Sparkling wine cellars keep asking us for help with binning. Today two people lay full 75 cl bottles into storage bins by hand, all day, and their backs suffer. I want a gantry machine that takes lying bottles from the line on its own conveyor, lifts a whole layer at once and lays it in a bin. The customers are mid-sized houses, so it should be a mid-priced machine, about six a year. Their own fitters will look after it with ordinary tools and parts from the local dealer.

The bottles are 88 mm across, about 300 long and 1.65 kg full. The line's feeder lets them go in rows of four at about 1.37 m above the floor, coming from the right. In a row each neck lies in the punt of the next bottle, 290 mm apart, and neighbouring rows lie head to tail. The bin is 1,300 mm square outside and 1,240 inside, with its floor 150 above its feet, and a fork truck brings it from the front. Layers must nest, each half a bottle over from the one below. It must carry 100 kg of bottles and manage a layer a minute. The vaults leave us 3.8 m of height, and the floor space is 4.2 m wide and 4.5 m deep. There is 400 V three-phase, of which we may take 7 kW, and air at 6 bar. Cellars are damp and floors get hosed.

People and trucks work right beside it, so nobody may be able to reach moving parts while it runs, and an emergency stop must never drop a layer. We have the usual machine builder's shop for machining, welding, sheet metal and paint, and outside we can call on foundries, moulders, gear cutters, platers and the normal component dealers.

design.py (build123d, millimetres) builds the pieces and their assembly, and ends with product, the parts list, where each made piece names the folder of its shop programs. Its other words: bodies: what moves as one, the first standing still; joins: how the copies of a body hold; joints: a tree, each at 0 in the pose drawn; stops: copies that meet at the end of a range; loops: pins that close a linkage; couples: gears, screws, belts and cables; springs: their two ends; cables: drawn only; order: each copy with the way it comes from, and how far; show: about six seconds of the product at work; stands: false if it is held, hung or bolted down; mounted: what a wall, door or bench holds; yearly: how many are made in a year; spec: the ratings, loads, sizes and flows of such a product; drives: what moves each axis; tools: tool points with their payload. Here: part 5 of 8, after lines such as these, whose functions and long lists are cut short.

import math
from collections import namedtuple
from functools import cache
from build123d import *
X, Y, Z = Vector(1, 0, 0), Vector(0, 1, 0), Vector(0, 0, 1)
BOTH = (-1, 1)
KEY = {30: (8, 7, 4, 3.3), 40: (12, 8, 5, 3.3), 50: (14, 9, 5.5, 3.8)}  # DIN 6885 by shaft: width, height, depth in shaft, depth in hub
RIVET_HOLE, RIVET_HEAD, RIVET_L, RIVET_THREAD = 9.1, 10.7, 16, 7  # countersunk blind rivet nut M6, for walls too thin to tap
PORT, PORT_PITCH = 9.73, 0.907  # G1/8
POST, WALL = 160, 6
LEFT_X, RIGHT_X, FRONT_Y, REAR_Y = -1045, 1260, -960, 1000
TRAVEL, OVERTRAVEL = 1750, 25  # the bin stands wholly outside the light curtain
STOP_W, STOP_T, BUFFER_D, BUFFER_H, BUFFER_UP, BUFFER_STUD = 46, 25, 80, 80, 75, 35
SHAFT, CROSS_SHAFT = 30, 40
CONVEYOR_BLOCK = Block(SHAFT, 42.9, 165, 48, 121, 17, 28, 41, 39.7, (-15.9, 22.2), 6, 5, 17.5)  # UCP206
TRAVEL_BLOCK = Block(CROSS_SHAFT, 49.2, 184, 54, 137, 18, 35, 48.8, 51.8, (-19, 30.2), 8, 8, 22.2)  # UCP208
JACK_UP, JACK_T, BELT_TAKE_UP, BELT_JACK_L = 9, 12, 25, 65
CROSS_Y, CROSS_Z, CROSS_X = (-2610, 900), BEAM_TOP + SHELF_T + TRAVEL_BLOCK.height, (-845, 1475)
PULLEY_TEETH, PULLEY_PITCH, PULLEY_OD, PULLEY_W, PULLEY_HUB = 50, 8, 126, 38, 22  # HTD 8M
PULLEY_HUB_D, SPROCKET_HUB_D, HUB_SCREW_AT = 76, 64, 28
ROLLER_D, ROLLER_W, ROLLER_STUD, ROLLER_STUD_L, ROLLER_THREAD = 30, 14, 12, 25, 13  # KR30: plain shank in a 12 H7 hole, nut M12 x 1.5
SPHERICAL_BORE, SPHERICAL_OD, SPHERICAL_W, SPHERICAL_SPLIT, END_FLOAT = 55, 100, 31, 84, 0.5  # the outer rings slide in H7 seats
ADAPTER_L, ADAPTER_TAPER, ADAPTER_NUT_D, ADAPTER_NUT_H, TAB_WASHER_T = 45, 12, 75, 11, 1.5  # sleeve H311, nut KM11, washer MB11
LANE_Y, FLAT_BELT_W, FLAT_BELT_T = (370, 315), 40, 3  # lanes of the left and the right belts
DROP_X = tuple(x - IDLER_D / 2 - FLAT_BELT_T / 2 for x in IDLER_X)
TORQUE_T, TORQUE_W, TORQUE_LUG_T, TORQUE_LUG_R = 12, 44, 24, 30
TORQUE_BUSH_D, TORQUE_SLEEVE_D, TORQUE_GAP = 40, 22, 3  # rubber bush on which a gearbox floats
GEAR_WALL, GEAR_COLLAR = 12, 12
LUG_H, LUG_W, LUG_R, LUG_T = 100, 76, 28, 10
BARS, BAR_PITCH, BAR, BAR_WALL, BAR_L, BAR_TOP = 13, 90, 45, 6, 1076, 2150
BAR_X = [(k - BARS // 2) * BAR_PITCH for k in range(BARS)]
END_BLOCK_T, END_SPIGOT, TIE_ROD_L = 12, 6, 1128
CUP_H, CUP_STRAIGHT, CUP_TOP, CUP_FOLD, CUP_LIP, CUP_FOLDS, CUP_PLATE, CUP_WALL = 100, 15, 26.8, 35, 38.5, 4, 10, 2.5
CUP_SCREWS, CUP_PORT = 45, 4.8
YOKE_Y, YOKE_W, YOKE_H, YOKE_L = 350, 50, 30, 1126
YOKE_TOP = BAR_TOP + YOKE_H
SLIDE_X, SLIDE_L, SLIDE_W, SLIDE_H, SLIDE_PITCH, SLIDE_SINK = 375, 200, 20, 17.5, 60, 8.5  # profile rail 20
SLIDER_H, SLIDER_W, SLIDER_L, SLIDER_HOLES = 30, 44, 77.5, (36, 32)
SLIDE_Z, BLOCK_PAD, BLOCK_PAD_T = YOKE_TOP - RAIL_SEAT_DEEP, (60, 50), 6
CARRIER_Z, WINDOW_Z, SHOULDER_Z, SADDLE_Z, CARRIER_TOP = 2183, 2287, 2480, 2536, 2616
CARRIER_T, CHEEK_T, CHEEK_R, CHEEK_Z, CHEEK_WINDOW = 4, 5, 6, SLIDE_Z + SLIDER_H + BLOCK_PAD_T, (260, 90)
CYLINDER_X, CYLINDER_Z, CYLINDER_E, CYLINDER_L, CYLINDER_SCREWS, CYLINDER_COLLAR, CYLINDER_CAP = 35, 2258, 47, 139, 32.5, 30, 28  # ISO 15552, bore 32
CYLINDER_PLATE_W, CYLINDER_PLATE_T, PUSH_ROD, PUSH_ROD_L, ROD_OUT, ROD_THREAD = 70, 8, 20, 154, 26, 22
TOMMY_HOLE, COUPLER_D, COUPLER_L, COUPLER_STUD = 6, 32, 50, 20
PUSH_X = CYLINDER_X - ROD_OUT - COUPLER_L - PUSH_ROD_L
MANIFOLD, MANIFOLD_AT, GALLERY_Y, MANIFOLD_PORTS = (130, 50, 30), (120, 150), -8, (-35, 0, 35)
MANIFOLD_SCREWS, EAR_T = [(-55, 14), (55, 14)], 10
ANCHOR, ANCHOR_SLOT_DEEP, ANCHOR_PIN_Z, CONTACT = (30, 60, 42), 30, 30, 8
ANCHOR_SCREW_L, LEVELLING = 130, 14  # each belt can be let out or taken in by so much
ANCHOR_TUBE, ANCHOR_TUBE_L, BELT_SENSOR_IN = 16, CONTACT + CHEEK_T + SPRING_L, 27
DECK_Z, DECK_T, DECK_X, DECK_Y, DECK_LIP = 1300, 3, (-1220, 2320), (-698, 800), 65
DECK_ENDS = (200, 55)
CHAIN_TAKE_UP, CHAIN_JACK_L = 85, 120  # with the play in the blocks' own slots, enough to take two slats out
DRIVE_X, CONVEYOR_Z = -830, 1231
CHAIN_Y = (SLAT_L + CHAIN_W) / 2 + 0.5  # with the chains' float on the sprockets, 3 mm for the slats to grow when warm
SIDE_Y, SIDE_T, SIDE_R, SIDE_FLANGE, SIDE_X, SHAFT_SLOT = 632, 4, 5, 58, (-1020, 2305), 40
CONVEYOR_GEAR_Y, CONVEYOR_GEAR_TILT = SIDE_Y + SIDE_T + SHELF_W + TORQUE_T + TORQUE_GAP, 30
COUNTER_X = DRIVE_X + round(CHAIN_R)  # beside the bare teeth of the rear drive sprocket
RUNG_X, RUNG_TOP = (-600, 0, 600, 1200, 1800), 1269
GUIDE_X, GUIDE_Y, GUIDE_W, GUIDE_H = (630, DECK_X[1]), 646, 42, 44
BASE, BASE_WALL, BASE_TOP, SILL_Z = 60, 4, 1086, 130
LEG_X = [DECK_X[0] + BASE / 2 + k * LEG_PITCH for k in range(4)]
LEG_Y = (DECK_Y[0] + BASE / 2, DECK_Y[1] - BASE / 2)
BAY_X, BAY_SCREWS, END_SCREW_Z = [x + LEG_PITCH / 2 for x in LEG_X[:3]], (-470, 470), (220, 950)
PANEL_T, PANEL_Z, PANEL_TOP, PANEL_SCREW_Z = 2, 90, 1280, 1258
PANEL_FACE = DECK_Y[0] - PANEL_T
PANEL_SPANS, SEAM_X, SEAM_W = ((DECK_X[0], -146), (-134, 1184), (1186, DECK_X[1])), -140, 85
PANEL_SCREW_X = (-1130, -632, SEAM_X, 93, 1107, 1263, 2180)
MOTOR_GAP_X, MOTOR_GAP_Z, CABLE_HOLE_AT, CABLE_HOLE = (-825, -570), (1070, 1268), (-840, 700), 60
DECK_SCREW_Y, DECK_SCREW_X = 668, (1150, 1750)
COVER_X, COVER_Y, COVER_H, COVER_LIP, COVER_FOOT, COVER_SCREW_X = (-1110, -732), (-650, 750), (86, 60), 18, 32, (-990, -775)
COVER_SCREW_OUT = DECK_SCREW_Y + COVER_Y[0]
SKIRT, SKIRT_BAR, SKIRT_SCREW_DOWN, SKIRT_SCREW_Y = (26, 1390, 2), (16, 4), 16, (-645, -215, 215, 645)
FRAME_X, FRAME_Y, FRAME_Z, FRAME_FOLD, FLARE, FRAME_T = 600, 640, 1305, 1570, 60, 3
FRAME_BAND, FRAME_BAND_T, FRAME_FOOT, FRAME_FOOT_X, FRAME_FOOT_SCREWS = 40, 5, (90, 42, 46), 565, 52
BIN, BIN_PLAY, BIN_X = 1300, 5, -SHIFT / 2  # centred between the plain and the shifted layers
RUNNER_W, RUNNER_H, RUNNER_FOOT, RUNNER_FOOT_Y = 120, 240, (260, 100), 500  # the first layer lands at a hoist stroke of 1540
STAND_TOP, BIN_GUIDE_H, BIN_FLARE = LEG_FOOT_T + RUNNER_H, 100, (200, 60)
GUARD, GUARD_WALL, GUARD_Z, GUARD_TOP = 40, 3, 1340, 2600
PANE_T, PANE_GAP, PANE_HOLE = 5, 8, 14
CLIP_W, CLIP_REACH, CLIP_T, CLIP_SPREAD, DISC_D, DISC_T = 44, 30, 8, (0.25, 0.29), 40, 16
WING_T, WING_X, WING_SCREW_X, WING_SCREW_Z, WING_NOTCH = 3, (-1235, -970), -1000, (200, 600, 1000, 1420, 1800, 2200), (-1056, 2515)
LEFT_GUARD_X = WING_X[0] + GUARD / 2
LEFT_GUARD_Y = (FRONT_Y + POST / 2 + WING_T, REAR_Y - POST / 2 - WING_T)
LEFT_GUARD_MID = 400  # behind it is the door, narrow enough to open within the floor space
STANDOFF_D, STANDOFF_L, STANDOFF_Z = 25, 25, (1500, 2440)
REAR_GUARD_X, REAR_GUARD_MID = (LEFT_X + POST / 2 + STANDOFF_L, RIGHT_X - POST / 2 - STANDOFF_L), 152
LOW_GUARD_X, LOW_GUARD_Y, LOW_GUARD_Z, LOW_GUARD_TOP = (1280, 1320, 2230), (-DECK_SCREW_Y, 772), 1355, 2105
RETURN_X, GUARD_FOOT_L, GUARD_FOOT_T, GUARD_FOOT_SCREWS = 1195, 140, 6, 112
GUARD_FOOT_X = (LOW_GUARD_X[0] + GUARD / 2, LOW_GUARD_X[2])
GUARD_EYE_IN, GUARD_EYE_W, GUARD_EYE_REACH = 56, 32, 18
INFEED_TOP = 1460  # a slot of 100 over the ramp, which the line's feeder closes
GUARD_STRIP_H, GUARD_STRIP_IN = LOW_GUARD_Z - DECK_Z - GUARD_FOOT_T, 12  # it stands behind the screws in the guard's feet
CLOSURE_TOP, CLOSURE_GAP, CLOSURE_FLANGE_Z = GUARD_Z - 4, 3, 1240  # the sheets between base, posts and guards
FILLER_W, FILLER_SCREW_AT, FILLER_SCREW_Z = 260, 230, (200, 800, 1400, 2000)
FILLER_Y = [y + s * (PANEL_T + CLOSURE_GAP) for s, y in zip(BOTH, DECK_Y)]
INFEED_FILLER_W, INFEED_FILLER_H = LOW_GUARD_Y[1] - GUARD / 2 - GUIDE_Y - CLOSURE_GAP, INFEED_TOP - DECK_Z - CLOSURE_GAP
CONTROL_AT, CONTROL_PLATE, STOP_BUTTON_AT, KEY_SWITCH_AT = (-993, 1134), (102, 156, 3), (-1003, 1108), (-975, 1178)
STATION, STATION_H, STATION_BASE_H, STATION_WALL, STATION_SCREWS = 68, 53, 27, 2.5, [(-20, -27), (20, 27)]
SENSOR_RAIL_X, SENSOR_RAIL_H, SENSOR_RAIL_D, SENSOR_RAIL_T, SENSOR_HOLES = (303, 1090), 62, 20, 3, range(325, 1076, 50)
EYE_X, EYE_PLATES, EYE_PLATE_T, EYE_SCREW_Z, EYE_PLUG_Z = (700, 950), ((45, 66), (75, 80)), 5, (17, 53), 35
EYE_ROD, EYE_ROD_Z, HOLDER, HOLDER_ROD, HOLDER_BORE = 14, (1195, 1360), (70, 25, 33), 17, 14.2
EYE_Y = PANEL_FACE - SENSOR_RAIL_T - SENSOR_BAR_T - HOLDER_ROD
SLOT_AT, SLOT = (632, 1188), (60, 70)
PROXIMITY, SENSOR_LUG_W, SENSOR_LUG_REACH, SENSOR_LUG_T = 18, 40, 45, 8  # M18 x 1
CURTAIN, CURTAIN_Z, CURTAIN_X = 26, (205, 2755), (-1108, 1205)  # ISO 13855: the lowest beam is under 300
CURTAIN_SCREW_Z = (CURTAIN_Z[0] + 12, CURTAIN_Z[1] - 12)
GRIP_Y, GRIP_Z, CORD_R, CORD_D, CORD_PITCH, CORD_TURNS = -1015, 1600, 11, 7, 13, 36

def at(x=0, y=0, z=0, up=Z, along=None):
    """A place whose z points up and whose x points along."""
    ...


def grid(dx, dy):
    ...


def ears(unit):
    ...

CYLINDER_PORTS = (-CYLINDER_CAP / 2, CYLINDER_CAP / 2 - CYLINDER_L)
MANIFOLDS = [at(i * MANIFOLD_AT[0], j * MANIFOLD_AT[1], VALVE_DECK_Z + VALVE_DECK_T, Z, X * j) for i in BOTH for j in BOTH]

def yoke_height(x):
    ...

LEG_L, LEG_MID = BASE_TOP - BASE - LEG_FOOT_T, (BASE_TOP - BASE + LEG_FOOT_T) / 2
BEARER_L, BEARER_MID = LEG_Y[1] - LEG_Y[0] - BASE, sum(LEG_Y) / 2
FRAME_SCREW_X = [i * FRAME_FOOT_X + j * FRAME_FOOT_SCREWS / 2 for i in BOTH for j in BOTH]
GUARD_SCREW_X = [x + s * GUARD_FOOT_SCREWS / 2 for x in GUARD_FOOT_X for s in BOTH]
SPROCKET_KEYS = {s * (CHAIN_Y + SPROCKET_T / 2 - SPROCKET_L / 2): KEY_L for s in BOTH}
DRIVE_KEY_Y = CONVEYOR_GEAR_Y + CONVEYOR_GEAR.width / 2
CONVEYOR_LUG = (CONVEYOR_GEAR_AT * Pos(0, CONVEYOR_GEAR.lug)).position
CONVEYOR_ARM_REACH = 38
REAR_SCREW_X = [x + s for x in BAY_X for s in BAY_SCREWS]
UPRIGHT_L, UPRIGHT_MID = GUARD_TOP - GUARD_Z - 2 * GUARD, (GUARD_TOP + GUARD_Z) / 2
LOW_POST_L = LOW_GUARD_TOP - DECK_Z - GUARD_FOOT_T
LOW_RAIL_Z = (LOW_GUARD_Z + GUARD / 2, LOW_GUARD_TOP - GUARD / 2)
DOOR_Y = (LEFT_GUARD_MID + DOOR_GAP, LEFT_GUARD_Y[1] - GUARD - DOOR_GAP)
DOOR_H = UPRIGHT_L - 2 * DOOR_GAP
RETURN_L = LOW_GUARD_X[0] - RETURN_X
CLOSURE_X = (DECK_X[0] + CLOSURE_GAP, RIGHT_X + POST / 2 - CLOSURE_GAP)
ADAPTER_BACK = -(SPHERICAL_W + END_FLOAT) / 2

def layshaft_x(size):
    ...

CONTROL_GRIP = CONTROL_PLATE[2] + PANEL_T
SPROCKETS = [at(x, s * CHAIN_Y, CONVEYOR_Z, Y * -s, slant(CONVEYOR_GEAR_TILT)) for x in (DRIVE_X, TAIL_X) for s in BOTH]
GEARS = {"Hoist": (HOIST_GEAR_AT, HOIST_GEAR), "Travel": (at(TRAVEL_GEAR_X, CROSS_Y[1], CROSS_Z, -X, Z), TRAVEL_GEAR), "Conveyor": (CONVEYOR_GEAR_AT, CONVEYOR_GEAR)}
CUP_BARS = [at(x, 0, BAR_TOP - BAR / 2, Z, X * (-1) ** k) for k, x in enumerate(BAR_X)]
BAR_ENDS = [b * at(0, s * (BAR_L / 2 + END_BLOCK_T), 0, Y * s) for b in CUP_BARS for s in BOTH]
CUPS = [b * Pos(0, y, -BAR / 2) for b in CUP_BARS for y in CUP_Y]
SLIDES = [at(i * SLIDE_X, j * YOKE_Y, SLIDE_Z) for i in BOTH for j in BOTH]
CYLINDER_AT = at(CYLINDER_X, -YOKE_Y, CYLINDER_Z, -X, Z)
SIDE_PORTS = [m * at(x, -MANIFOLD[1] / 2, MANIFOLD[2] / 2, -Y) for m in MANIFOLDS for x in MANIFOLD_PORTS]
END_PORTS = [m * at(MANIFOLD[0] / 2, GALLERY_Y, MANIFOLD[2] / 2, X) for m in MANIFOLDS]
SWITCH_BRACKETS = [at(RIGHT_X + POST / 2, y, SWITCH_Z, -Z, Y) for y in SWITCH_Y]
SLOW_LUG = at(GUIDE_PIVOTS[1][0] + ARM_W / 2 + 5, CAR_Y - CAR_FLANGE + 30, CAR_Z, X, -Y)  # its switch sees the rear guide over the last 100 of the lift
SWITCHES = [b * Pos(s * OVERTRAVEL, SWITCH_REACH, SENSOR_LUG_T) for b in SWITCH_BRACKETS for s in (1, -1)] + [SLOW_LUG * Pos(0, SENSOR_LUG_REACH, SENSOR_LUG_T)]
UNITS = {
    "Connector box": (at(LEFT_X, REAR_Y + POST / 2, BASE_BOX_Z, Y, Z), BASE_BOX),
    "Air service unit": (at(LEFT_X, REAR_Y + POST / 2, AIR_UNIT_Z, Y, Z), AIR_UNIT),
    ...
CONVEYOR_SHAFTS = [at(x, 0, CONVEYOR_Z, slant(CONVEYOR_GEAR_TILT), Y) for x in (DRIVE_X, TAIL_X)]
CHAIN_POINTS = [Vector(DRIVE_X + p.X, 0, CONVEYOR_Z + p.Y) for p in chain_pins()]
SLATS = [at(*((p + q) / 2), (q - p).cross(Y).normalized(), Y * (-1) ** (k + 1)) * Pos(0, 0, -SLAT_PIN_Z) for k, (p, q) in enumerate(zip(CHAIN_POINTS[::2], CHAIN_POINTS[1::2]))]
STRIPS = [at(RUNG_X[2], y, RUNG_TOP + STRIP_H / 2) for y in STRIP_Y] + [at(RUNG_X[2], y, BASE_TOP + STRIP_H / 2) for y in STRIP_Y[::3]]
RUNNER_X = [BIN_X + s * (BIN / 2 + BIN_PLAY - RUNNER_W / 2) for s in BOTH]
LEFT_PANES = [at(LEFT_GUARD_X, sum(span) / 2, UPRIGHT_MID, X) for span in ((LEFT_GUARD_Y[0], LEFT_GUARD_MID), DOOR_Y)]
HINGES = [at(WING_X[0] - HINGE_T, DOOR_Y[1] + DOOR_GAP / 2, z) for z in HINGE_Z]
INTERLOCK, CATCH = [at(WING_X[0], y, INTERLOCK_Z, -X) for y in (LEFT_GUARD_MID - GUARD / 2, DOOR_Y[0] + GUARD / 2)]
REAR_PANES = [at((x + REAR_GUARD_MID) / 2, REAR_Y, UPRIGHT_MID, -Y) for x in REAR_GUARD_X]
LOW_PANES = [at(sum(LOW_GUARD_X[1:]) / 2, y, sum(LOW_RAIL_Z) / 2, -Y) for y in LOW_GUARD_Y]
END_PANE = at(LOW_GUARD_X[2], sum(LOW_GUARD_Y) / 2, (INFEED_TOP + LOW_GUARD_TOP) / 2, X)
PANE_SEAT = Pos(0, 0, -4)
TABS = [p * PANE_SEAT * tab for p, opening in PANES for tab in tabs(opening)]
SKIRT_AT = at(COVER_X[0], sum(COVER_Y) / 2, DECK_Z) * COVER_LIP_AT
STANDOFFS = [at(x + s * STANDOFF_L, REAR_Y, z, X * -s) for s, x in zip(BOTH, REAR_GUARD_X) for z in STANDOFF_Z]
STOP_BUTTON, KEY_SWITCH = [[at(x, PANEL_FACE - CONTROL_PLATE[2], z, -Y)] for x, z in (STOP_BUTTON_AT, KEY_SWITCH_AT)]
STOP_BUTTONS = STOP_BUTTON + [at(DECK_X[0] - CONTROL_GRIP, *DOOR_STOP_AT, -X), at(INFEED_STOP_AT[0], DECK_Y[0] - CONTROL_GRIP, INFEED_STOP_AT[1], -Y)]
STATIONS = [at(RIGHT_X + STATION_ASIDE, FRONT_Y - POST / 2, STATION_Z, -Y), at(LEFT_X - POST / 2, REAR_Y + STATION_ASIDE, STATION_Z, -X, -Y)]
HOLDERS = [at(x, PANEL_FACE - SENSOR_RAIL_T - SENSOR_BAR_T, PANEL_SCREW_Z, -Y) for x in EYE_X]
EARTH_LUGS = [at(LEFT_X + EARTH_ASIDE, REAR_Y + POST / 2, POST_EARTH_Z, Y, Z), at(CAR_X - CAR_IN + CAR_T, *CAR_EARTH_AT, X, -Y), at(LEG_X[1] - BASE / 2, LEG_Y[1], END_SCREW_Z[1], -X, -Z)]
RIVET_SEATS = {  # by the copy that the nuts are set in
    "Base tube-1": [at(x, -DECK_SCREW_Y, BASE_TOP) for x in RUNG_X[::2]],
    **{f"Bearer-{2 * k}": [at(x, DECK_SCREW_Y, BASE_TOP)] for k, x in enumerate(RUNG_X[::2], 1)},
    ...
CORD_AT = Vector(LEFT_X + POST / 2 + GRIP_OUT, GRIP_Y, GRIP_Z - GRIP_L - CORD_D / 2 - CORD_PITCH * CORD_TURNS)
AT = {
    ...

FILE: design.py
    "Push rod": [CYLINDER_AT * Pos(0, 0, ROD_OUT + COUPLER_L)],
    "Push lug": [at(PUSH_X, -YOKE_Y, YOKE_TOP, -X, -Y)],
    "Push rod bolt": [at(PUSH_X - LUG_T, -YOKE_Y, CYLINDER_Z, -X)],
    "Manifold": MANIFOLDS,
    "Ejector": [m * Pos(0, 0, MANIFOLD[2]) for m in MANIFOLDS],
    "Ejector screw": [m * Pos(x, y, MANIFOLD[2] + EAR_T) for m in MANIFOLDS for x, y in MANIFOLD_SCREWS],
    "Manifold fitting": SIDE_PORTS + END_PORTS[1:2],
    "Port plug": END_PORTS[:1] + END_PORTS[2:],
    "Yoke": [at(0, s * YOKE_Y, BAR_TOP) for s in BOTH],
    "Profile rail": SLIDES,
    "Profile rail screw": [p * Pos(k * SLIDE_PITCH, 0, SLIDE_H - SLIDE_SINK) for p in SLIDES for k in (-1, 0, 1)],
    "Rail block": SLIDES,
    "Rail block pad": [p * Pos(0, 0, SLIDER_H) for p in SLIDES],
    "Rail block screw": [p * Pos(x, y, SLIDER_H + BLOCK_PAD_T + CHEEK_T) for p in SLIDES for x, y in grid(*SLIDER_HOLES)],
    "Cup bar": CUP_BARS,
    "Bar screw": [at(x, s * YOKE_Y, BAR_TOP + yoke_height(x)) for x in BAR_X for s in BOTH],
    "Bar fitting": [at(x, 0, BAR_TOP) for x in BAR_X],
    "End block": [e * at(0, 0, -END_BLOCK_T, -Z) for e in BAR_ENDS],
    "Tie rod": [b * at(0, TIE_ROD_L / 2, 0, Y) for b in CUP_BARS],
    "Tie rod washer": BAR_ENDS,
    "Dome nut": [e * Pos(0, 0, 2.5) for e in BAR_ENDS],
    "Suction cup": CUPS,
    "Cup screw": [c * at(0, s * CUP_SCREWS / 2, -CUP_PLATE, -Z) for c in CUPS for s in BOTH],
    # Base and conveyor
    "Leg": [at(x, y, LEG_MID, Z, X if x > 0 else -X) for y in LEG_Y for x in LEG_X],
    "Leg foot": [at(x, y, 0, Z, X * -s) for s, y in zip(BOTH, LEG_Y) for x in LEG_X],
    "Base tube": [at(sum(DECK_X) / 2, y, BASE_TOP - BASE / 2) for y in LEG_Y],
    "Sill": [at(x, y, SILL_Z, Z, X * s) for s, y in zip(BOTH, LEG_Y) for x in BAY_X],
    "Bearer": [at(x, BEARER_MID, BASE_TOP - BASE / 2) for x in (LEG_X[0], *RUNG_X, LEG_X[-1])],
    "Front conveyor side": [at(0, -SIDE_Y, BASE_TOP)],
    "Rear conveyor side": [at(0, SIDE_Y, BASE_TOP)],
    "Conveyor side bolt": [at(x, s * DECK_SCREW_Y, BASE_TOP + SIDE_T) for s in BOTH for x in RUNG_X[::2]],
    "Rung": [at(x, 0, RUNG_TOP - GUARD / 2) for x in RUNG_X],
    "Wear strip": STRIPS,
    "Conveyor shaft": CONVEYOR_SHAFTS[:1],
    "Tail shaft": CONVEYOR_SHAFTS[1:],
    "Conveyor key": [p * Pos(y, 0) for p in CONVEYOR_SHAFTS for y in SPROCKET_KEYS],
    "Gear key": [CONVEYOR_SHAFTS[0] * Pos(DRIVE_KEY_Y, 0)],
    "Sprocket": SPROCKETS,
    "Conveyor chain": [at(DRIVE_X, s * CHAIN_Y, CONVEYOR_Z, Y * -s) for s in BOTH],
    "Slat": SLATS,
    "Conveyor torque arm": [at(CONVEYOR_LUG.X, CONVEYOR_GEAR_Y - TORQUE_GAP - TORQUE_T, CONVEYOR_LUG.Z + CONVEYOR_ARM_REACH, Y)],
    # Deck, panels, cover and centering frame
    "Front deck": [at(0, 0, DECK_Z)],
    "Rear deck": [at(0, 0, DECK_Z)],
    "Left deck end": [at(DECK_X[0] + DECK_ENDS[0] / 2, 0, DECK_Z - DECK_T)],
    "Right deck end": [at(DECK_X[1] - DECK_ENDS[1] / 2, 0, DECK_Z - DECK_T)],
    "Side guide": [at(sum(GUIDE_X) / 2, s * GUIDE_Y, DECK_Z, Z, X * s) for s in BOTH],
    "Infeed ramp": [at(0, 0, DECK_Z)],
    "Rivet nut": [seat for seats in RIVET_SEATS.values() for seat in seats],
    "Deck screw": [at(x, s * DECK_SCREW_Y, DECK_Z) for s in BOTH for x in DECK_SCREW_X],
    "Left panel": [at(0, DECK_Y[0], 0, -Y)],
    "Middle panel": [at(0, DECK_Y[0], 0, -Y)],
    "Right panel": [at(0, DECK_Y[0], 0, -Y)],
    "Seam strip": [at(SEAM_X, PANEL_FACE, 0, -Y)],
    "Front panel screw": [at(x, PANEL_FACE - PANEL_T * (x == SEAM_X), z, -Y) for xs, z in ((PANEL_SCREW_X, PANEL_SCREW_Z), (REAR_SCREW_X, SILL_Z)) for x in xs],
    "Drive panel": [at(BAY_X[0], DECK_Y[1] + PANEL_T, 0, -Y)],
    "Rear panel": [at(x, DECK_Y[1] + PANEL_T, 0, -Y) for x in BAY_X[1:]],
    "Rear panel screw": [at(x, DECK_Y[1] + PANEL_T + WING_T * (x < CLOSURE_X[1] and z > CLOSURE_FLANGE_Z), z, Y) for x in REAR_SCREW_X for z in (PANEL_SCREW_Z, SILL_Z)],
    "Grommet": [at(CABLE_HOLE_AT[0], DECK_Y[1], CABLE_HOLE_AT[1], Y)],
    "Left end panel": [at(DECK_X[0] - PANEL_T, 0, 0, X)],
    "End panel": [at(DECK_X[1], 0, 0, X)],
    "End panel screw": [at(x + s * PANEL_T, y, z, X * s) for s, x in zip(BOTH, DECK_X) for y in LEG_Y for z in END_SCREW_Z],
    "Sloping cover": [at(COVER_X[0], sum(COVER_Y) / 2, DECK_Z)],
    "Front cover end": [at(COVER_X[0], COVER_Y[0], DECK_Z)],
    "Rear cover end": [at(COVER_X[0], COVER_Y[1], DECK_Z)],
    "Cover screw": [at(x, y + s * COVER_SCREW_OUT, DECK_Z + PANEL_T) for s, y in zip(BOTH, COVER_Y) for x in COVER_SCREW_X],
    "Cover skirt": [SKIRT_AT * Pos(0, 0, -PANEL_T - SKIRT[2])],
    "Skirt bar": [SKIRT_AT * Pos(0, 0, -PANEL_T - SKIRT[2] - SKIRT_BAR[1])],
    "Skirt screw": [SKIRT_AT * Pos(0, y) for y in SKIRT_SCREW_Y],
    "Centering wall": [at(0, s * (FRAME_Y - FRAME_T), FRAME_FOLD, Z, X * -s) for s in BOTH],
    "Left centering wall": [at(FRAME_T - FRAME_X, 0, FRAME_FOLD, Z, -Y)],
    "Right centering lip": [at(FRAME_X - FRAME_T, 0, FRAME_FOLD, Z, Y)],
    "Centering band": [at(0, s * (FRAME_Y + FRAME_BAND_T / 2), FRAME_Z) for s in BOTH],
    "Centering foot": [at(k * FRAME_FOOT_X, s * (FRAME_Y + FRAME_BAND_T), DECK_Z, Z, X * s) for s in BOTH for k in BOTH],

    "Centering foot screw": [at(x, s * DECK_SCREW_Y, DECK_Z + FRAME_T) for s in BOTH for x in FRAME_SCREW_X],
    "Bin runner": [at(x, -TRAVEL, STAND_TOP - RUNNER_H / 2) for x in RUNNER_X],
    "Runner foot": [at(x, s * RUNNER_FOOT_Y - TRAVEL) for x in RUNNER_X for s in BOTH],
    "Bin guide": [at(x + s * RUNNER_W / 2, BIN / 2 - TRAVEL, STAND_TOP, Z * s, -Y) for s, x in zip(BOTH, RUNNER_X)],
    "Bin stop": [at(x, BIN / 2 - TRAVEL, STAND_TOP + (BIN_GUIDE_H - RUNNER_H) / 2, Y) for x in RUNNER_X],
    # Guards
    "Left guard bar": [at(LEFT_GUARD_X, sum(LEFT_GUARD_Y) / 2, UPRIGHT_MID + s * (UPRIGHT_L + GUARD) / 2, Y, Z) for s in BOTH],
    "Rear guard bar": [at(sum(REAR_GUARD_X) / 2, REAR_Y, UPRIGHT_MID + s * (UPRIGHT_L + GUARD) / 2, X, Z) for s in BOTH],
    "Guard upright": [at(LEFT_GUARD_X, y + GUARD / 2, UPRIGHT_MID) for y in (LEFT_GUARD_Y[0], LEFT_GUARD_Y[1] - GUARD)] + [at(REAR_GUARD_MID + s * GUARD / 2, REAR_Y, UPRIGHT_MID, Z, -Y) for s in BOTH],
    "Interlock upright": [at(LEFT_GUARD_X, LEFT_GUARD_MID - GUARD / 2, UPRIGHT_MID)],
    "Bolted upright": [at(x - s * GUARD / 2, REAR_Y, UPRIGHT_MID, Z, X * s) for s, x in zip(BOTH, REAR_GUARD_X)],
    "Guard wing": [at(WING_X[0], y, GUARD_Z, -Y) for y in (LEFT_GUARD_Y[0], LEFT_GUARD_Y[1] + WING_T)],
    "Wing screw": [at(WING_SCREW_X, y, z, Y * -s) for s, y in zip(BOTH, LEFT_GUARD_Y) for z in WING_SCREW_Z],
    "Rear closure": [at()],
    "Post filler": [at(RIGHT_X + (POST + WING_T - s * WING_T) / 2, y, 0, X * s, Y * s) for s, y in zip(BOTH, FILLER_Y)],
    "Filler screw": [at(RIGHT_X + POST / 2 + WING_T, y + s * FILLER_SCREW_AT, z, X) for s, y in zip(BOTH, FILLER_Y) for z in FILLER_SCREW_Z],
    "Guard lifting eye": [at(x - s * GUARD_EYE_IN, REAR_Y + CLIP_T / 2, GUARD_TOP, -Y) for s, x in zip(BOTH, REAR_GUARD_X)],
    "Guard standoff": STANDOFFS,
    "Guard bolt": [p * Pos(0, 0, STANDOFF_L + GUARD_WALL) for p in STANDOFFS],
    "Door lock stile": [at(LEFT_GUARD_X, DOOR_Y[0] + GUARD / 2, UPRIGHT_MID)],
    "Door hinge stile": [at(LEFT_GUARD_X, DOOR_Y[1] - GUARD / 2, UPRIGHT_MID)],
    "Door rail": [at(LEFT_GUARD_X, sum(DOOR_Y) / 2, UPRIGHT_MID + s * (DOOR_H - GUARD) / 2, Y, Z) for s in BOTH],
    "Hinge frame leaf": HINGES,
    "Hinge door leaf": HINGES,
    "Low guard post": [at(x, y, LOW_GUARD_TOP - LOW_POST_L / 2) for y in LOW_GUARD_Y for x in LOW_GUARD_X],
    "Low guard bar": [at(sum(LOW_GUARD_X[1:]) / 2, y, z, X, Z) for y in LOW_GUARD_Y for z in LOW_RAIL_Z],
    "Low cross bar": [at(LOW_GUARD_X[2], sum(LOW_GUARD_Y) / 2, z, Y, Z) for z in (INFEED_TOP + GUARD / 2, LOW_RAIL_Z[1])],
    "Return upright": [at(RETURN_X, LOW_GUARD_Y[1], sum(LOW_RAIL_Z) / 2, Z, -Y)],
    "Return bar": [at(RETURN_X + (RETURN_L - GUARD) / 2, LOW_GUARD_Y[1], z, X, Z) for z in LOW_RAIL_Z],
    "Guard foot": [at(x, y, DECK_Z) for y in LOW_GUARD_Y for x in GUARD_FOOT_X],
    "Guard foot screw": [at(x, y, DECK_Z + GUARD_FOOT_T) for y in LOW_GUARD_Y for x in GUARD_SCREW_X],
    "Guard strip": [at(sum(LOW_GUARD_X[1:]) / 2, y - s * GUARD_STRIP_IN, LOW_GUARD_Z - GUARD_STRIP_H / 2, Y * -s) for s, y in zip(BOTH, LOW_GUARD_Y)],
    "Infeed filler": [at(LOW_GUARD_X[2], GUIDE_Y + CLOSURE_GAP + INFEED_FILLER_W / 2, INFEED_TOP - INFEED_FILLER_H / 2, X)],
    "Pane tab": [t * Pos(0, 0, -CLIP_T) for t in TABS],
    "Pane clamp": [t * Pos(0, CLIP_REACH, PANE_T) for t in TABS],
    "Left pane": [LEFT_PANES[0] * PANE_SEAT],
    "Door pane": [LEFT_PANES[1] * PANE_SEAT],
    "Wide rear pane": [REAR_PANES[0] * PANE_SEAT],
    "Narrow rear pane": [REAR_PANES[1] * PANE_SEAT],
    "Low pane": [p * PANE_SEAT for p in LOW_PANES],
    "End pane": [END_PANE * PANE_SEAT],
    # Controls and sensors
    "Control plate": [at(CONTROL_AT[0], PANEL_FACE, CONTROL_AT[1], -Y)],
    "Emergency stop body": STOP_BUTTONS,
    "Emergency stop head": STOP_BUTTONS,
    "Emergency stop nut": STOP_BUTTONS,
    "Emergency stop contacts": STOP_BUTTONS,
    "Stop plate": STOP_BUTTONS[1:],
    "Stop station base": STATIONS,
    "Stop station lid": STATIONS,
    "Stop station head": [p * Pos(0, 0, STATION_H) for p in STATIONS],
    "Stop station screw": [p * Pos(x, y, STATION_WALL) for p in STATIONS for x, y in STATION_SCREWS],
    "Key switch body": KEY_SWITCH,
    "Key switch key": KEY_SWITCH,
    "Key switch nut": KEY_SWITCH,
    "Key switch contacts": KEY_SWITCH,
    "Sensor rail": [at(0, PANEL_FACE, PANEL_SCREW_Z)],
    "Sensor bar": [at(0, PANEL_FACE - SENSOR_RAIL_T, PANEL_SCREW_Z)],
    "Sensor rail screw": [at(x, PANEL_FACE - SENSOR_RAIL_T, PANEL_SCREW_Z, -Y) for x in (SENSOR_HOLES[0], SENSOR_HOLES[-1])],
    "Rod holder": HOLDERS,
    "Holder screw": [h * Pos(s * SENSOR_HOLES.step / 2, 0, HOLDER[2]) for h in HOLDERS for s in BOTH],
    "Holder set screw": [h * Pos(0, 0, HOLDER_ROD + EYE_ROD / 2 + 10) for h in HOLDERS],
    "Sensor rod": [at(x, EYE_Y, EYE_ROD_Z[0]) for x in EYE_X],
    "Narrow sensor plate": [at(EYE_X[0], EYE_Y + EYE_PLATE_T / 2, EYE_ROD_Z[1] + EYE_PLATES[0][1] / 2, -Y)],
    "Wide sensor plate": [at(EYE_X[1], EYE_Y + EYE_PLATE_T / 2, EYE_ROD_Z[1] + EYE_PLATES[1][1] / 2, -Y)],
    "Photo eye": [at(x, EYE_Y + EYE_PLATE_T / 2, EYE_ROD_Z[1], Y, -X) for x in EYE_X],
    "Photo eye screw": [at(x, EYE_Y - EYE_PLATE_T / 2, EYE_ROD_Z[1] + z, -Y) for x in EYE_X for z in EYE_SCREW_Z],
    "Cable membrane": [at(SLOT_AT[0], DECK_Y[0] + PANEL_T, SLOT_AT[1], -Y)],
    "Switch bracket": SWITCH_BRACKETS,
    "Sensor lug": [SLOW_LUG],
    "Proximity switch": SWITCHES,
    "Slat counter": [at(COUNTER_X, SIDE_Y + SIDE_T, CONVEYOR_Z, Y)],  # two sprocket teeth to a slat, as a check on the encoder
    "Belt sensor": [at(x - i * BELT_SENSOR_IN, s * y, CARRIER_TOP, Z, X * -i) for i, x, y in zip(BOTH, DROP_X, LANE_Y) for s in BOTH],
    "Light curtain": [at(x, FRONT_Y - POST / 2, sum(CURTAIN_Z) / 2, -Y) for x in CURTAIN_X],
    "Light curtain screw": [at(x, FRONT_Y - POST / 2 - EAR_T, z, -Y) for x in CURTAIN_X for z in CURTAIN_SCREW_Z],
    "Guard switch": [INTERLOCK],
    "Door catch": [CATCH],
    "Guard switch screw": [seat * Pos(0, 0, EAR_T) for seat in RIVET_SEATS["Interlock upright-1"]],
    "Door catch screw": [seat * Pos(0, 0, EAR_T) for seat in RIVET_SEATS["Door lock stile-1"]],
    "Enabling switch": [at(LEFT_X + POST / 2, GRIP_Y, GRIP_Z)],
    "Coiled cord": [at(*CORD_AT)],
    "Enabling switch screw": [at(LEFT_X + POST / 2 + EAR_T, GRIP_Y, GRIP_Z, X)],
    "Box screw": [place * Pos(x, 0, EAR_T) for place, unit in UNITS.values() for x in ears(unit)],
    "Earth lug": EARTH_LUGS,
    "Earth screw": [p * Pos(0, 0, 1) for p in EARTH_LUGS[:2]],
    "Base earth screw": [EARTH_LUGS[2] * Pos(0, 0, 1)],
    **{name: [spot] for name, (spot, _) in UNITS.items()},
    # Gearmotors
    **{f"{name} {part}": [spot] for name, (spot, _) in GEARS.items() for part in ("gear case", "gear output")},
    **{f"{name} layshaft": [spot * Pos(layshaft_x(size), 0)] for name, (spot, size) in GEARS.items()},
    **{f"{name} {part}": [spot * Pos(size.centres, 0, size.width)] for name, (spot, size) in GEARS.items() for part in ("motor", "rotor", "brake", "encoder", "fan cowl")},
}


# ======== The product

def of(*names):
    """All copies of these pieces."""
    return [f"{name}-{k + 1}" for name in names for k in range(len(AT[name]))]


def nos(name, *numbers):
    return [f"{name}-{k}" for k in numbers]


def run(name, first, last):
    return nos(name, *range(first, last + 1))


RIVET_HOSTS = [host for host, seats in RIVET_SEATS.items() for _ in seats]


def rivet_nuts(*hosts):
    return [nut for nut, host in zip(of("Rivet nut"), RIVET_HOSTS) if host in hosts]


def place(copy):
    name, _, number = copy.rpartition("-")
    return AT[name][int(number) - 1]


def xyz(v):
    return [round(c, 4) + 0.0 for c in v]


def axis_of(copy):
    return Plane(place(copy)).z_dir


def made(material, finish, *names):
    return {name: {"folder": name.lower().replace(" ", "_"), "material": material, "finish": finish} for name in names}


def standard(size, *names, **more):
    return {name: {"bought": size, **more} for name in names}


def bought(what, material, finish, grams, *threads, **more):
    return {"bought": what, "material": material, "finish": finish, "grams": grams, **({"threads": list(threads)} if threads else {}), **more}


def thread(male, d, pitch, start, end):
    return {"male": male, "d": d, "pitch": pitch, "from": list(start), "to": list(end)}


def stud(d, pitch, top, tip):
    return thread(True, d, pitch, (0, 0, top), (0, 0, tip))


STEEL, STAINLESS, ALUMINIUM, C45, PIN_STEEL = "mild steel S235", "stainless steel 304", "aluminium 6061-T6", "steel C45", "stainless steel 420"
CREAM, BEIGE, YELLOW, BLACK, BRUSHED = "#dcd3b4 paint", "#d3bf92 paint", "#e0b800 paint", "#1b1b1d paint", "stainless steel"


def gearmotor(name, what, kilos):
    """The parts of one bought gearmotor, by their shares of its mass."""
    parts = (("gear case", "cast iron", CREAM, 0.295), ("gear output", "steel", "steel", 0.085), ("layshaft", "steel", "steel", 0.05), ("motor", "aluminium", CREAM, 0.32),
             ("rotor", "steel", "steel", 0.14), ("brake", "steel", "blackened steel", 0.085), ("encoder", "aluminium", "black plastic", 0.005), ("fan cowl", "steel", CREAM, 0.02))
    bore = GEARS[name][1].bore
    grub = thread(False, 6, 1, (-bore / 2, 0, -GEAR_COLLAR / 2), (-0.65 * bore, 0, -GEAR_COLLAR / 2))
    return {f"{name} {part}": bought(what, material, finish, round(1000 * kilos * share), *[grub] * (part == "gear output")) for part, material, finish, share in parts}


def panel_switch(name, what, head, finish):
    return {f"{name} body": bought(what, "PA6", "black plastic", 14, stud(22, 1.5, -0.5, -13)), f"{name} {head}": bought(what, "PA6", finish, 14),
            f"{name} nut": bought(what, "PA6", "grey plastic", 4, thread(False, 22, 1.5, (0, 0, -CONTROL_GRIP), (0, 0, -CONTROL_GRIP - 6))),
            f"{name} contacts": bought(what, "PA6", "grey plastic", 28)}


BALL_BEARING, ROLLER_BEARING = "double-row ball bearing 3206-2RS, 30 x 62 x 23.8", "sealed spherical roller bearing with 1:12 taper bore, 55 x 100 x 31"
PILLOW_BLOCK, TRACK_ROLLER = "cast pillow block ball bearing unit 206 for a 30 mm shaft", "sealed cam follower needle bearing KR30"
CRANE_BUFFER, PROFILE_RAIL = "cellular polyurethane crane buffer 80 x 80, stud M12", "profile rail and carriage 20, standard, 200 long, 17.8 kN"
AIR_CYLINDER, ENABLING = "ISO air cylinder 32 x 45, magnetic piston with two reed switches, 483 N at 6 bar", "enabling switch 24 V with coiled cord"
GUARD_LOCK, DOOR_HINGE = "magnetic guard lock with interlock switch and armature handle, 500 N, 24 V, 2 NC", "weld-on butt hinge 80 x 72 x 6, stainless, 60 kg a pair"
TRAVEL_PILLOW_BLOCK, ADAPTER = "cast pillow block ball bearing unit 208 for a 40 mm shaft", "adapter sleeve H311 for a 50 mm shaft, with slotted lock nut KM11 and tab washer"
TORQUE_BUSH, STOP_STATION = "rubber torque arm bush 40 x 24, bonded to a steel sleeve for M12, 5 kN", "emergency stop station 68 x 68, mushroom head, twist release, 2 NC"


def hub_thread(bore, hub):
    return thread(False, 8, 1.25, (bore / 2 + KEY[bore][3], 0, HUB_SCREW_AT), (hub / 2, 0, HUB_SCREW_AT))


def ring_thread(size, pitch):
    return thread(False, size.grub, pitch, (0, size.bore / 2, size.grub_at), (0, size.ring / 2, size.grub_at))


# Screws on the shafts, the carriage and the head that have no lock nut go in with thread lock; in the cup bars it also seals them.
PIECES = {
    **made(STEEL, CREAM, "Front left post", "Front right post", "Rear left post", "Rear right post", "Foot plate", "Post cap", "Gusset", "Beam pad", "Left beam", "Right beam", "Inner beam",
           "Beam end plate", "Inner beam end plate", "Beam spacer", "Cable tray", "Tie pad", "Tie plate", "Cross tie", "Keeper strip", "Buffer stop", "Bearing shelf", "Jack lug", "Sensor lug", "Switch bracket",
           "Travel torque arm", "Hoist torque arm", "Conveyor torque arm", "Carriage front", "Carriage rear", "Left truck web", "Right truck web", "Left truck hood", "Right truck hood",
           "Outrigger tube", "Bridge tube", "Bridge stool", "Drag chain arm", "Axle boss", "Roller bracket", "Belt bracket", "Bearing flange", "Bearing hub", "Pivot lug", "Lug tie", "Carrier plate",
           "Left carrier channel", "Right carrier channel", "Carrier tube", "Box tube", "Valve deck", "Cylinder plate", "Push lug", "Yoke", "Leg", "Leg foot", "Base tube", "Sill", "Bearer",
           "Sloping cover", "Front cover end", "Rear cover end", "Tail shelf", "Travel shelf", "Return shelf", "Side roller plate", "Rail block pad"),
    **made(STEEL, BEIGE, "Left panel", "Middle panel", "Right panel", "Seam strip", "Drive panel", "Rear panel", "End panel", "Left end panel"),
    **made(STEEL, YELLOW, "Yellow column", "Column foot", "Column top plate", "Bin runner", "Runner foot", "Bin guide", "Bin stop", "Stop plate"),
    **made(STEEL, BLACK, "Guide arm", "Knee plate", "Knee stop plate", "Knee stop", "Pivot sleeve", "Dock tube", "Control plate"),
    **made(STEEL, "zinc steel", "Belt clamp plate", "Spring seat", "Belt anchor"),
    **made(C45, "steel", "Wheel axle", "Left idler axle", "Right idler axle", "Hoist shaft"),
    **made(C45, BLACK, "Travel shaft", "Return shaft"),
    **made(C45, "zinc steel", "Wheel", "Idler", "Drum"),
    **made(PIN_STEEL, BRUSHED, "Knee pin"),
    **made(STAINLESS, BRUSHED, "Hanger", "Hanger top plate", "Hanger foot", "Bin sensor lug", "Apron", "Pivot pin", "Dock pin", "Spring sleeve", "Anchor tube", "Push rod",
           "Running rail", "Front conveyor side", "Rear conveyor side", "Rung", "Conveyor shaft", "Tail shaft", "Wear strip", "Infeed ramp", "Skirt bar",
           "Front deck", "Rear deck", "Left deck end", "Right deck end", "Side guide", "Centering wall", "Left centering wall", "Right centering lip", "Centering band", "Centering foot",
           "Left guard bar", "Rear guard bar", "Guard upright", "Interlock upright", "Bolted upright", "Guard wing", "Guard standoff", "Low guard post", "Low guard bar", "Return upright",
           "Return bar", "Low cross bar", "Door lock stile", "Door hinge stile", "Door rail", "Guard foot", "Pane tab", "Rear closure", "Post filler", "Guard lifting eye",
           "Guard strip", "Infeed filler", "Sensor rail", "Sensor bar", "Sensor rod", "Narrow sensor plate", "Wide sensor plate"),
    **made(ALUMINIUM, "anodised aluminium", "Cup bar", "End block", "Manifold", "Rod holder", "Belt tooth plate"),
    **made("PC", "clear", "Left pane", "Door pane", "Wide rear pane", "Narrow rear pane", "Low pane", "End pane"),
    **made("HDPE", "#8e3a30 plastic", "Slat"),
    **made("acetal (POM)", "black plastic", "Dock socket"),
    **made("rubber EPDM", "black rubber", "Edge strip", "Cable membrane", "Cover skirt"),
    **made("spring steel", "blackened steel", "Contact spring"),
    **standard("ISO4017 M16x30", "Cap bolt", "Tie bolt", "Wheel axle bolt, thread lock"),
    **standard("ISO4017 M16x110", "Idler axle bolt"),
    **standard("ISO4017 M12x40", "Flange bolt", "Pillow bolt"),
    **standard("ISO4017 M12x45", "Torque bolt"),
    **standard(f"ISO4017 M12x{BELT_JACK_L}", "Jack bolt"),
    **standard(f"ISO4017 M12x{CHAIN_JACK_L}", "Tail jack bolt"),
    **standard(f"ISO4017 M12x{ANCHOR_SCREW_L}", "Anchor screw"),
    **standard("ISO4017 M12x65", "Take-up bolt"),
    **standard("ISO4017 M8x16", "Belt bracket bolt, thread lock"),
    **standard("ISO4017 M8x20", "Hanger bolt"),
    **standard("ISO4017 M8x30", "Belt clamp bolt"),
    **standard("ISO4017 M8x25", "Roller bracket bolt"),
    **standard("ISO4017 M8x55", "Socket bolt"),
    **standard("ISO7040 M12", "Flange nut", "Take-up nut", "Levelling nut"),
    **standard("ISO4035 M12", "Jack lock nut", "Anchor lock nut"),
    **standard("ISO4035 M12x1.5", "Roller nut"),
    **standard("ISO7040 M8", "Socket nut", "Anchor nut"),
    **standard("ISO4762 M6x16", "Column bolt"),
    **standard("ISO4762 M6x20", "Cylinder screw", "Conveyor side bolt"),
    **standard("ISO4762 M6x35", "Guard bolt"),
    **standard("ISO4762 M6x40", "Holder screw"),
    **standard("ISO4762 M6x50", "Ejector screw"),
    **standard("ISO4762 M5x16", "Profile rail screw", "Rail block screw", "Cup screw"),
    **standard("ISO4762 M5x12", "Photo eye screw"),
    **standard("ISO4762 M4x8", "Stop station screw"),
    **standard("ISO7380 M6x8", "Skirt screw", "Post screw"),
    **standard("ISO7380 M6x10", "Wing screw", "Filler screw", "Earth screw"),
    **standard("ISO7380 M6x16", "Base earth screw"),
    **standard("ISO7380 M6x20", "Apron screw, thread lock", "Deck screw", "Front panel screw", "Rear panel screw", "End panel screw", "Cover screw", "Sensor rail screw",
               "Light curtain screw", "Enabling switch screw", "Box screw"),
    **standard("ISO7380 M6x25", "Centering foot screw", "Guard foot screw", "Guard switch screw", "Door catch screw"),
    **standard("ISO10642 M6x30", "Rail screw"),
    **standard("ISO10642 M6x40", "Bar screw"),
    **standard("ISO4026 M8x12", "Hub set screw", "Drum set screw"),
    **standard("ISO4026 M6x5", "Grub screw"),
    **standard("ISO4026 M8x8", "Travel grub screw"),
    **standard("ISO4026 M8x10", "Holder set screw"),
    **standard("ISO7089 M12", "Tie rod washer", finish="brass"),
    **standard("ISO7089 M12", "Anchor washer"),
    **standard("DIN1587 M12", "Dome nut"),
    **standard(f"ROD M12x{TIE_ROD_L}", "Tie rod"),
    "Drum pin": bought("slotted spring pin ISO 8752 10 x 50, heavy duty", "spring steel", "blackened steel", 19),
    "Anchor pin": bought("shoulder screw ISO 7379, shoulder 10 x 60, thread M8, class 12.9", "steel", "blackened steel", 52, stud(8, 1.25, -ANCHOR[1], -ANCHOR[1] - 13)),
    "Rivet nut": bought("blind rivet nut M6, countersunk head, sheet 1.5-4.5, stainless", STAINLESS, "steel", 4, thread(False, 6, 1, (0, 0, RIVET_THREAD - RIVET_L), (0, 0, -RIVET_L))),
    "Earth lug": bought("ring terminal M6 for a 6 mm2 earth wire, toothed", "copper", "nickel", 4),
    "Lift belt": bought("polyester lifting webbing 40 x 3, polyurethane coated, a sewn eye at each end, breaks at 25 kN", "fabric", "#2f6b45 plastic", 500),
    "Pillow washer": bought("heavy washer for M12, 13 x 30 x 6, DIN 7349", "steel", "zinc steel", 27),
    "Push rod bolt": bought("hexagon bolt M10 x 1.25 x 25, ISO 8676, thread lock", "steel", "zinc steel", 26, stud(10, 1.25, 0, -25)),
    "Pane clamp": bought("pane clamping disc 40 with captive screw M8", "stainless steel 304", "grey plastic", 45, stud(8, 1.25, 0, -PANE_T - CLIP_T - 1)),
    "Hoist key": bought("round-ended parallel key 14 x 9 x 40 to DIN 6885", C45, "steel", 37),
    "Travel key": bought("round-ended parallel key 12 x 8 x 40 to DIN 6885", C45, "steel", 28),
    "Conveyor key": bought("round-ended parallel key 8 x 7 x 40 to DIN 6885", C45, "steel", 17),
    "Travel gear key": bought("round-ended parallel key 12 x 8 x 70 to DIN 6885", C45, "steel", 51),
    "Hoist gear key": bought("round-ended parallel key 14 x 9 x 110 to DIN 6885", C45, "steel", 106),
    "Gear key": bought("round-ended parallel key 8 x 7 x 70 to DIN 6885", C45, "steel", 30),
    "Axle circlip": bought("shaft circlip DIN 471 30 x 1.5, groove 28.6 x 1.6", "spring steel", "blackened steel", 3.3, flexible=True),
    "Pin circlip": bought("shaft circlip DIN 471 25 x 1.2, groove 23.9 x 1.3", "spring steel", "blackened steel", 1.9, flexible=True),
    "Bore circlip": bought("bore circlip DIN 472 62 x 2, groove 65 x 2.15", "spring steel", "blackened steel", 11, flexible=True),
    "Hub circlip": bought("bore circlip DIN 472 100 x 3, groove 103.5 x 3.15", "spring steel", "blackened steel", 42, flexible=True),
    "Ball bearing inner": bought(BALL_BEARING, "bearing steel 100Cr6", "steel", 100),
    "Ball bearing outer": bought(BALL_BEARING, "bearing steel 100Cr6", "steel", 190),
    "Hoist bearing inner": bought(ROLLER_BEARING, "bearing steel 100Cr6", "blackened steel", 550),
    "Hoist bearing outer": bought(ROLLER_BEARING, "bearing steel 100Cr6", "blackened steel", 400),
    "Adapter sleeve": bought(ADAPTER, "steel", "steel", 170, stud(SPHERICAL_BORE, 2, SPHERICAL_W / 2, ADAPTER_BACK + ADAPTER_L)),
    "Adapter nut": bought(ADAPTER, "steel", "steel", 180, thread(False, SPHERICAL_BORE, 2, (0, 0, SPHERICAL_W / 2), (0, 0, SPHERICAL_W / 2 + TAB_WASHER_T + ADAPTER_NUT_H))),
    "Torque bush": bought(TORQUE_BUSH, "rubber NR", "black rubber", 25),
    "Torque bush sleeve": bought(TORQUE_BUSH, "steel", "zinc steel", 62),
    "Travel pillow block": bought(TRAVEL_PILLOW_BLOCK, "cast iron", "green paint", 1720),
    "Travel pillow block ring": bought(TRAVEL_PILLOW_BLOCK, "bearing steel 100Cr6", "steel", 280, ring_thread(TRAVEL_BLOCK, 1.25)),
    "Pillow block": bought(PILLOW_BLOCK, "cast iron", "green paint", 1120),
    "Pillow block ring": bought(PILLOW_BLOCK, "bearing steel 100Cr6", "steel", 180, ring_thread(CONVEYOR_BLOCK, 1)),
    "Roller stud": bought(TRACK_ROLLER, "bearing steel 100Cr6", "steel", 45, stud(ROLLER_STUD, 1.5, ROLLER_THREAD - ROLLER_STUD_L, -ROLLER_STUD_L)),
    "Roller": bought(TRACK_ROLLER, "bearing steel 100Cr6", "steel", 45),
    "Pivot bush": bought("flanged plain bush 25 x 28 x 21.5, flange 35, plastic", "acetal (POM)", "dark grey plastic", 4.5),
    "Wheel tyre": bought("cast polyurethane tread 125 x 38, bonded to its core", "TPU", "#b5651d plastic", 165),
    "Buffer stud": bought(CRANE_BUFFER, "steel", "zinc steel", 130, stud(12, 1.75, 0, -BUFFER_STUD)),
    "Buffer": bought(CRANE_BUFFER, "TPU", "black rubber", 200),
    "Travel pulley": bought("timing pulley HTD 8M, 50 teeth, 30 mm belt, bore 40 with keyway", "steel", "blackened steel", 3100, hub_thread(CROSS_SHAFT, PULLEY_HUB_D)),
    "Travel belt": bought(f"timing belt HTD 8M, 8 mm pitch, 30 wide, steel-cord polyurethane, {2 * (CROSS_Y[1] - CROSS_Y[0]) + PULLEY_TEETH * PULLEY_PITCH} long", "rubber", "black rubber", 1350, flexible=True),
    "Sprocket": bought("sprocket, 45 mm pitch, 12 teeth, bore 30 with keyway", C45, "steel", 2700, hub_thread(SHAFT, SPROCKET_HUB_D)),
    "Conveyor chain": bought(f"stainless roller chain, 45 mm pitch, extended pins, {len(CHAIN_POINTS)} pitches", STAINLESS, "steel", 11000),
    **gearmotor("Hoist", "parallel-shaft helical gearbox 24:1 with induction motor 3 kW, 1430 rpm, 400 V, spring brake 40 N m and multiturn encoder", 66),
    **gearmotor("Travel", "parallel-shaft helical gearbox 12:1 with induction motor 1.1 kW, 1420 rpm, 400 V, spring brake 16 N m and multiturn encoder", 31),
    **gearmotor("Conveyor", "parallel-shaft helical gearbox 60:1 with induction motor 0.75 kW, 1400 rpm, 400 V, spring brake 8 N m and multiturn encoder", 27),
    "Suction cup": bought("oblong bellows suction cup 92 x 77 for bottles, 4 folds, with steel insert and check valve, 80 N", "rubber NBR", "black rubber", 150),
    **{name: bought("push-in fitting G1/8 for 8 mm hose, vacuum to 10 bar", "brass", "nickel", 14, stud(PORT, PORT_PITCH, 0, -6)) for name in ("Bar fitting", "Manifold fitting")},
    "Cylinder fitting": bought("push-in fitting G1/8 for 8 mm hose with adjustable exhaust throttle", "brass", "nickel", 16, stud(PORT, PORT_PITCH, 0, -6)),
    "Port plug": bought("blanking plug G1/8 with sealing ring", "steel", "zinc steel", 7, stud(PORT, PORT_PITCH, 0, -7)),
    "Ejector": bought("vacuum ejector, 2 mm nozzle, 180 l/min of air, with flange seal, filter, check valve, blow-off valve and vacuum switch, 24 V 4 W", "aluminium", "dark grey paint", 560),
    "Profile rail": bought(PROFILE_RAIL, "steel", "steel", 440),
    "Rail block": bought(PROFILE_RAIL, "steel", "steel", 300, *[thread(False, 5, 0.8, (x, y, SLIDER_H), (x, y, SLIDER_H - 6)) for x, y in grid(*SLIDER_HOLES)]),
    "Shift cylinder": bought(AIR_CYLINDER, "aluminium", "dark grey paint", 480, *[thread(False, 6, 1, (x, y, 0), (x, y, -16)) for x, y in grid(CYLINDER_SCREWS, CYLINDER_SCREWS)],
                             *[thread(False, PORT, PORT_PITCH, (0, CYLINDER_E / 2, z), (0, CYLINDER_E / 2 - 10, z)) for z in CYLINDER_PORTS]),
    "Shift cylinder rod": bought(AIR_CYLINDER, C45, "chrome", 155, stud(10, 1.25, ROD_OUT, ROD_OUT + ROD_THREAD)),
    "Rod coupler": bought("self-aligning piston rod coupler M10 x 1.25, 1 mm and 4 degrees", "steel", "zinc steel", 220,
                          thread(False, 10, 1.25, (0, 0, 0), (0, 0, ROD_THREAD + 4)), stud(10, 1.25, COUPLER_L, COUPLER_L + COUPLER_STUD)),
    "Shift valve": bought("pneumatic solenoid valve 5/2, G1/8, 24 V DC 3 W", "aluminium", "anodised aluminium", 220),
    "Exhaust valve": bought("pneumatic safety exhaust valve 3/2, two monitored channels, soft start, G1/8, 24 V DC 4 W", "aluminium", "anodised aluminium", 650),
    "Air reservoir": bought("compressed air reservoir 4 l, 10 bar, with check valve, vent cock and push-in ports", "aluminium", BLACK, 1800),
    "Connector box": bought("connector box with keyed heavy-duty sockets, 400 V 25 A, IP65", "steel", "light grey paint", 6500),
    "Air service unit": bought("air filter and regulator unit G1/2, 6 bar, with lockable shut-off and exhaust valve and pressure switch 24 V", "aluminium", "grey paint", 1700),
    "Carriage terminal box": bought("terminal box with keyed sockets, 400 V 16 A, IP65", "steel", "light grey paint", 2200),
    "Head terminal box": bought("fieldbus terminal box with M12 sockets, 24 V 4 A, IP65", "aluminium", BLACK, 3000),
    "Proximity switch": bought("inductive proximity switch M18 x 1, 8 mm range, 24 V, with lock nut and M12 plug", "brass", "nickel", 60, stud(PROXIMITY, 1, 0, -9)),
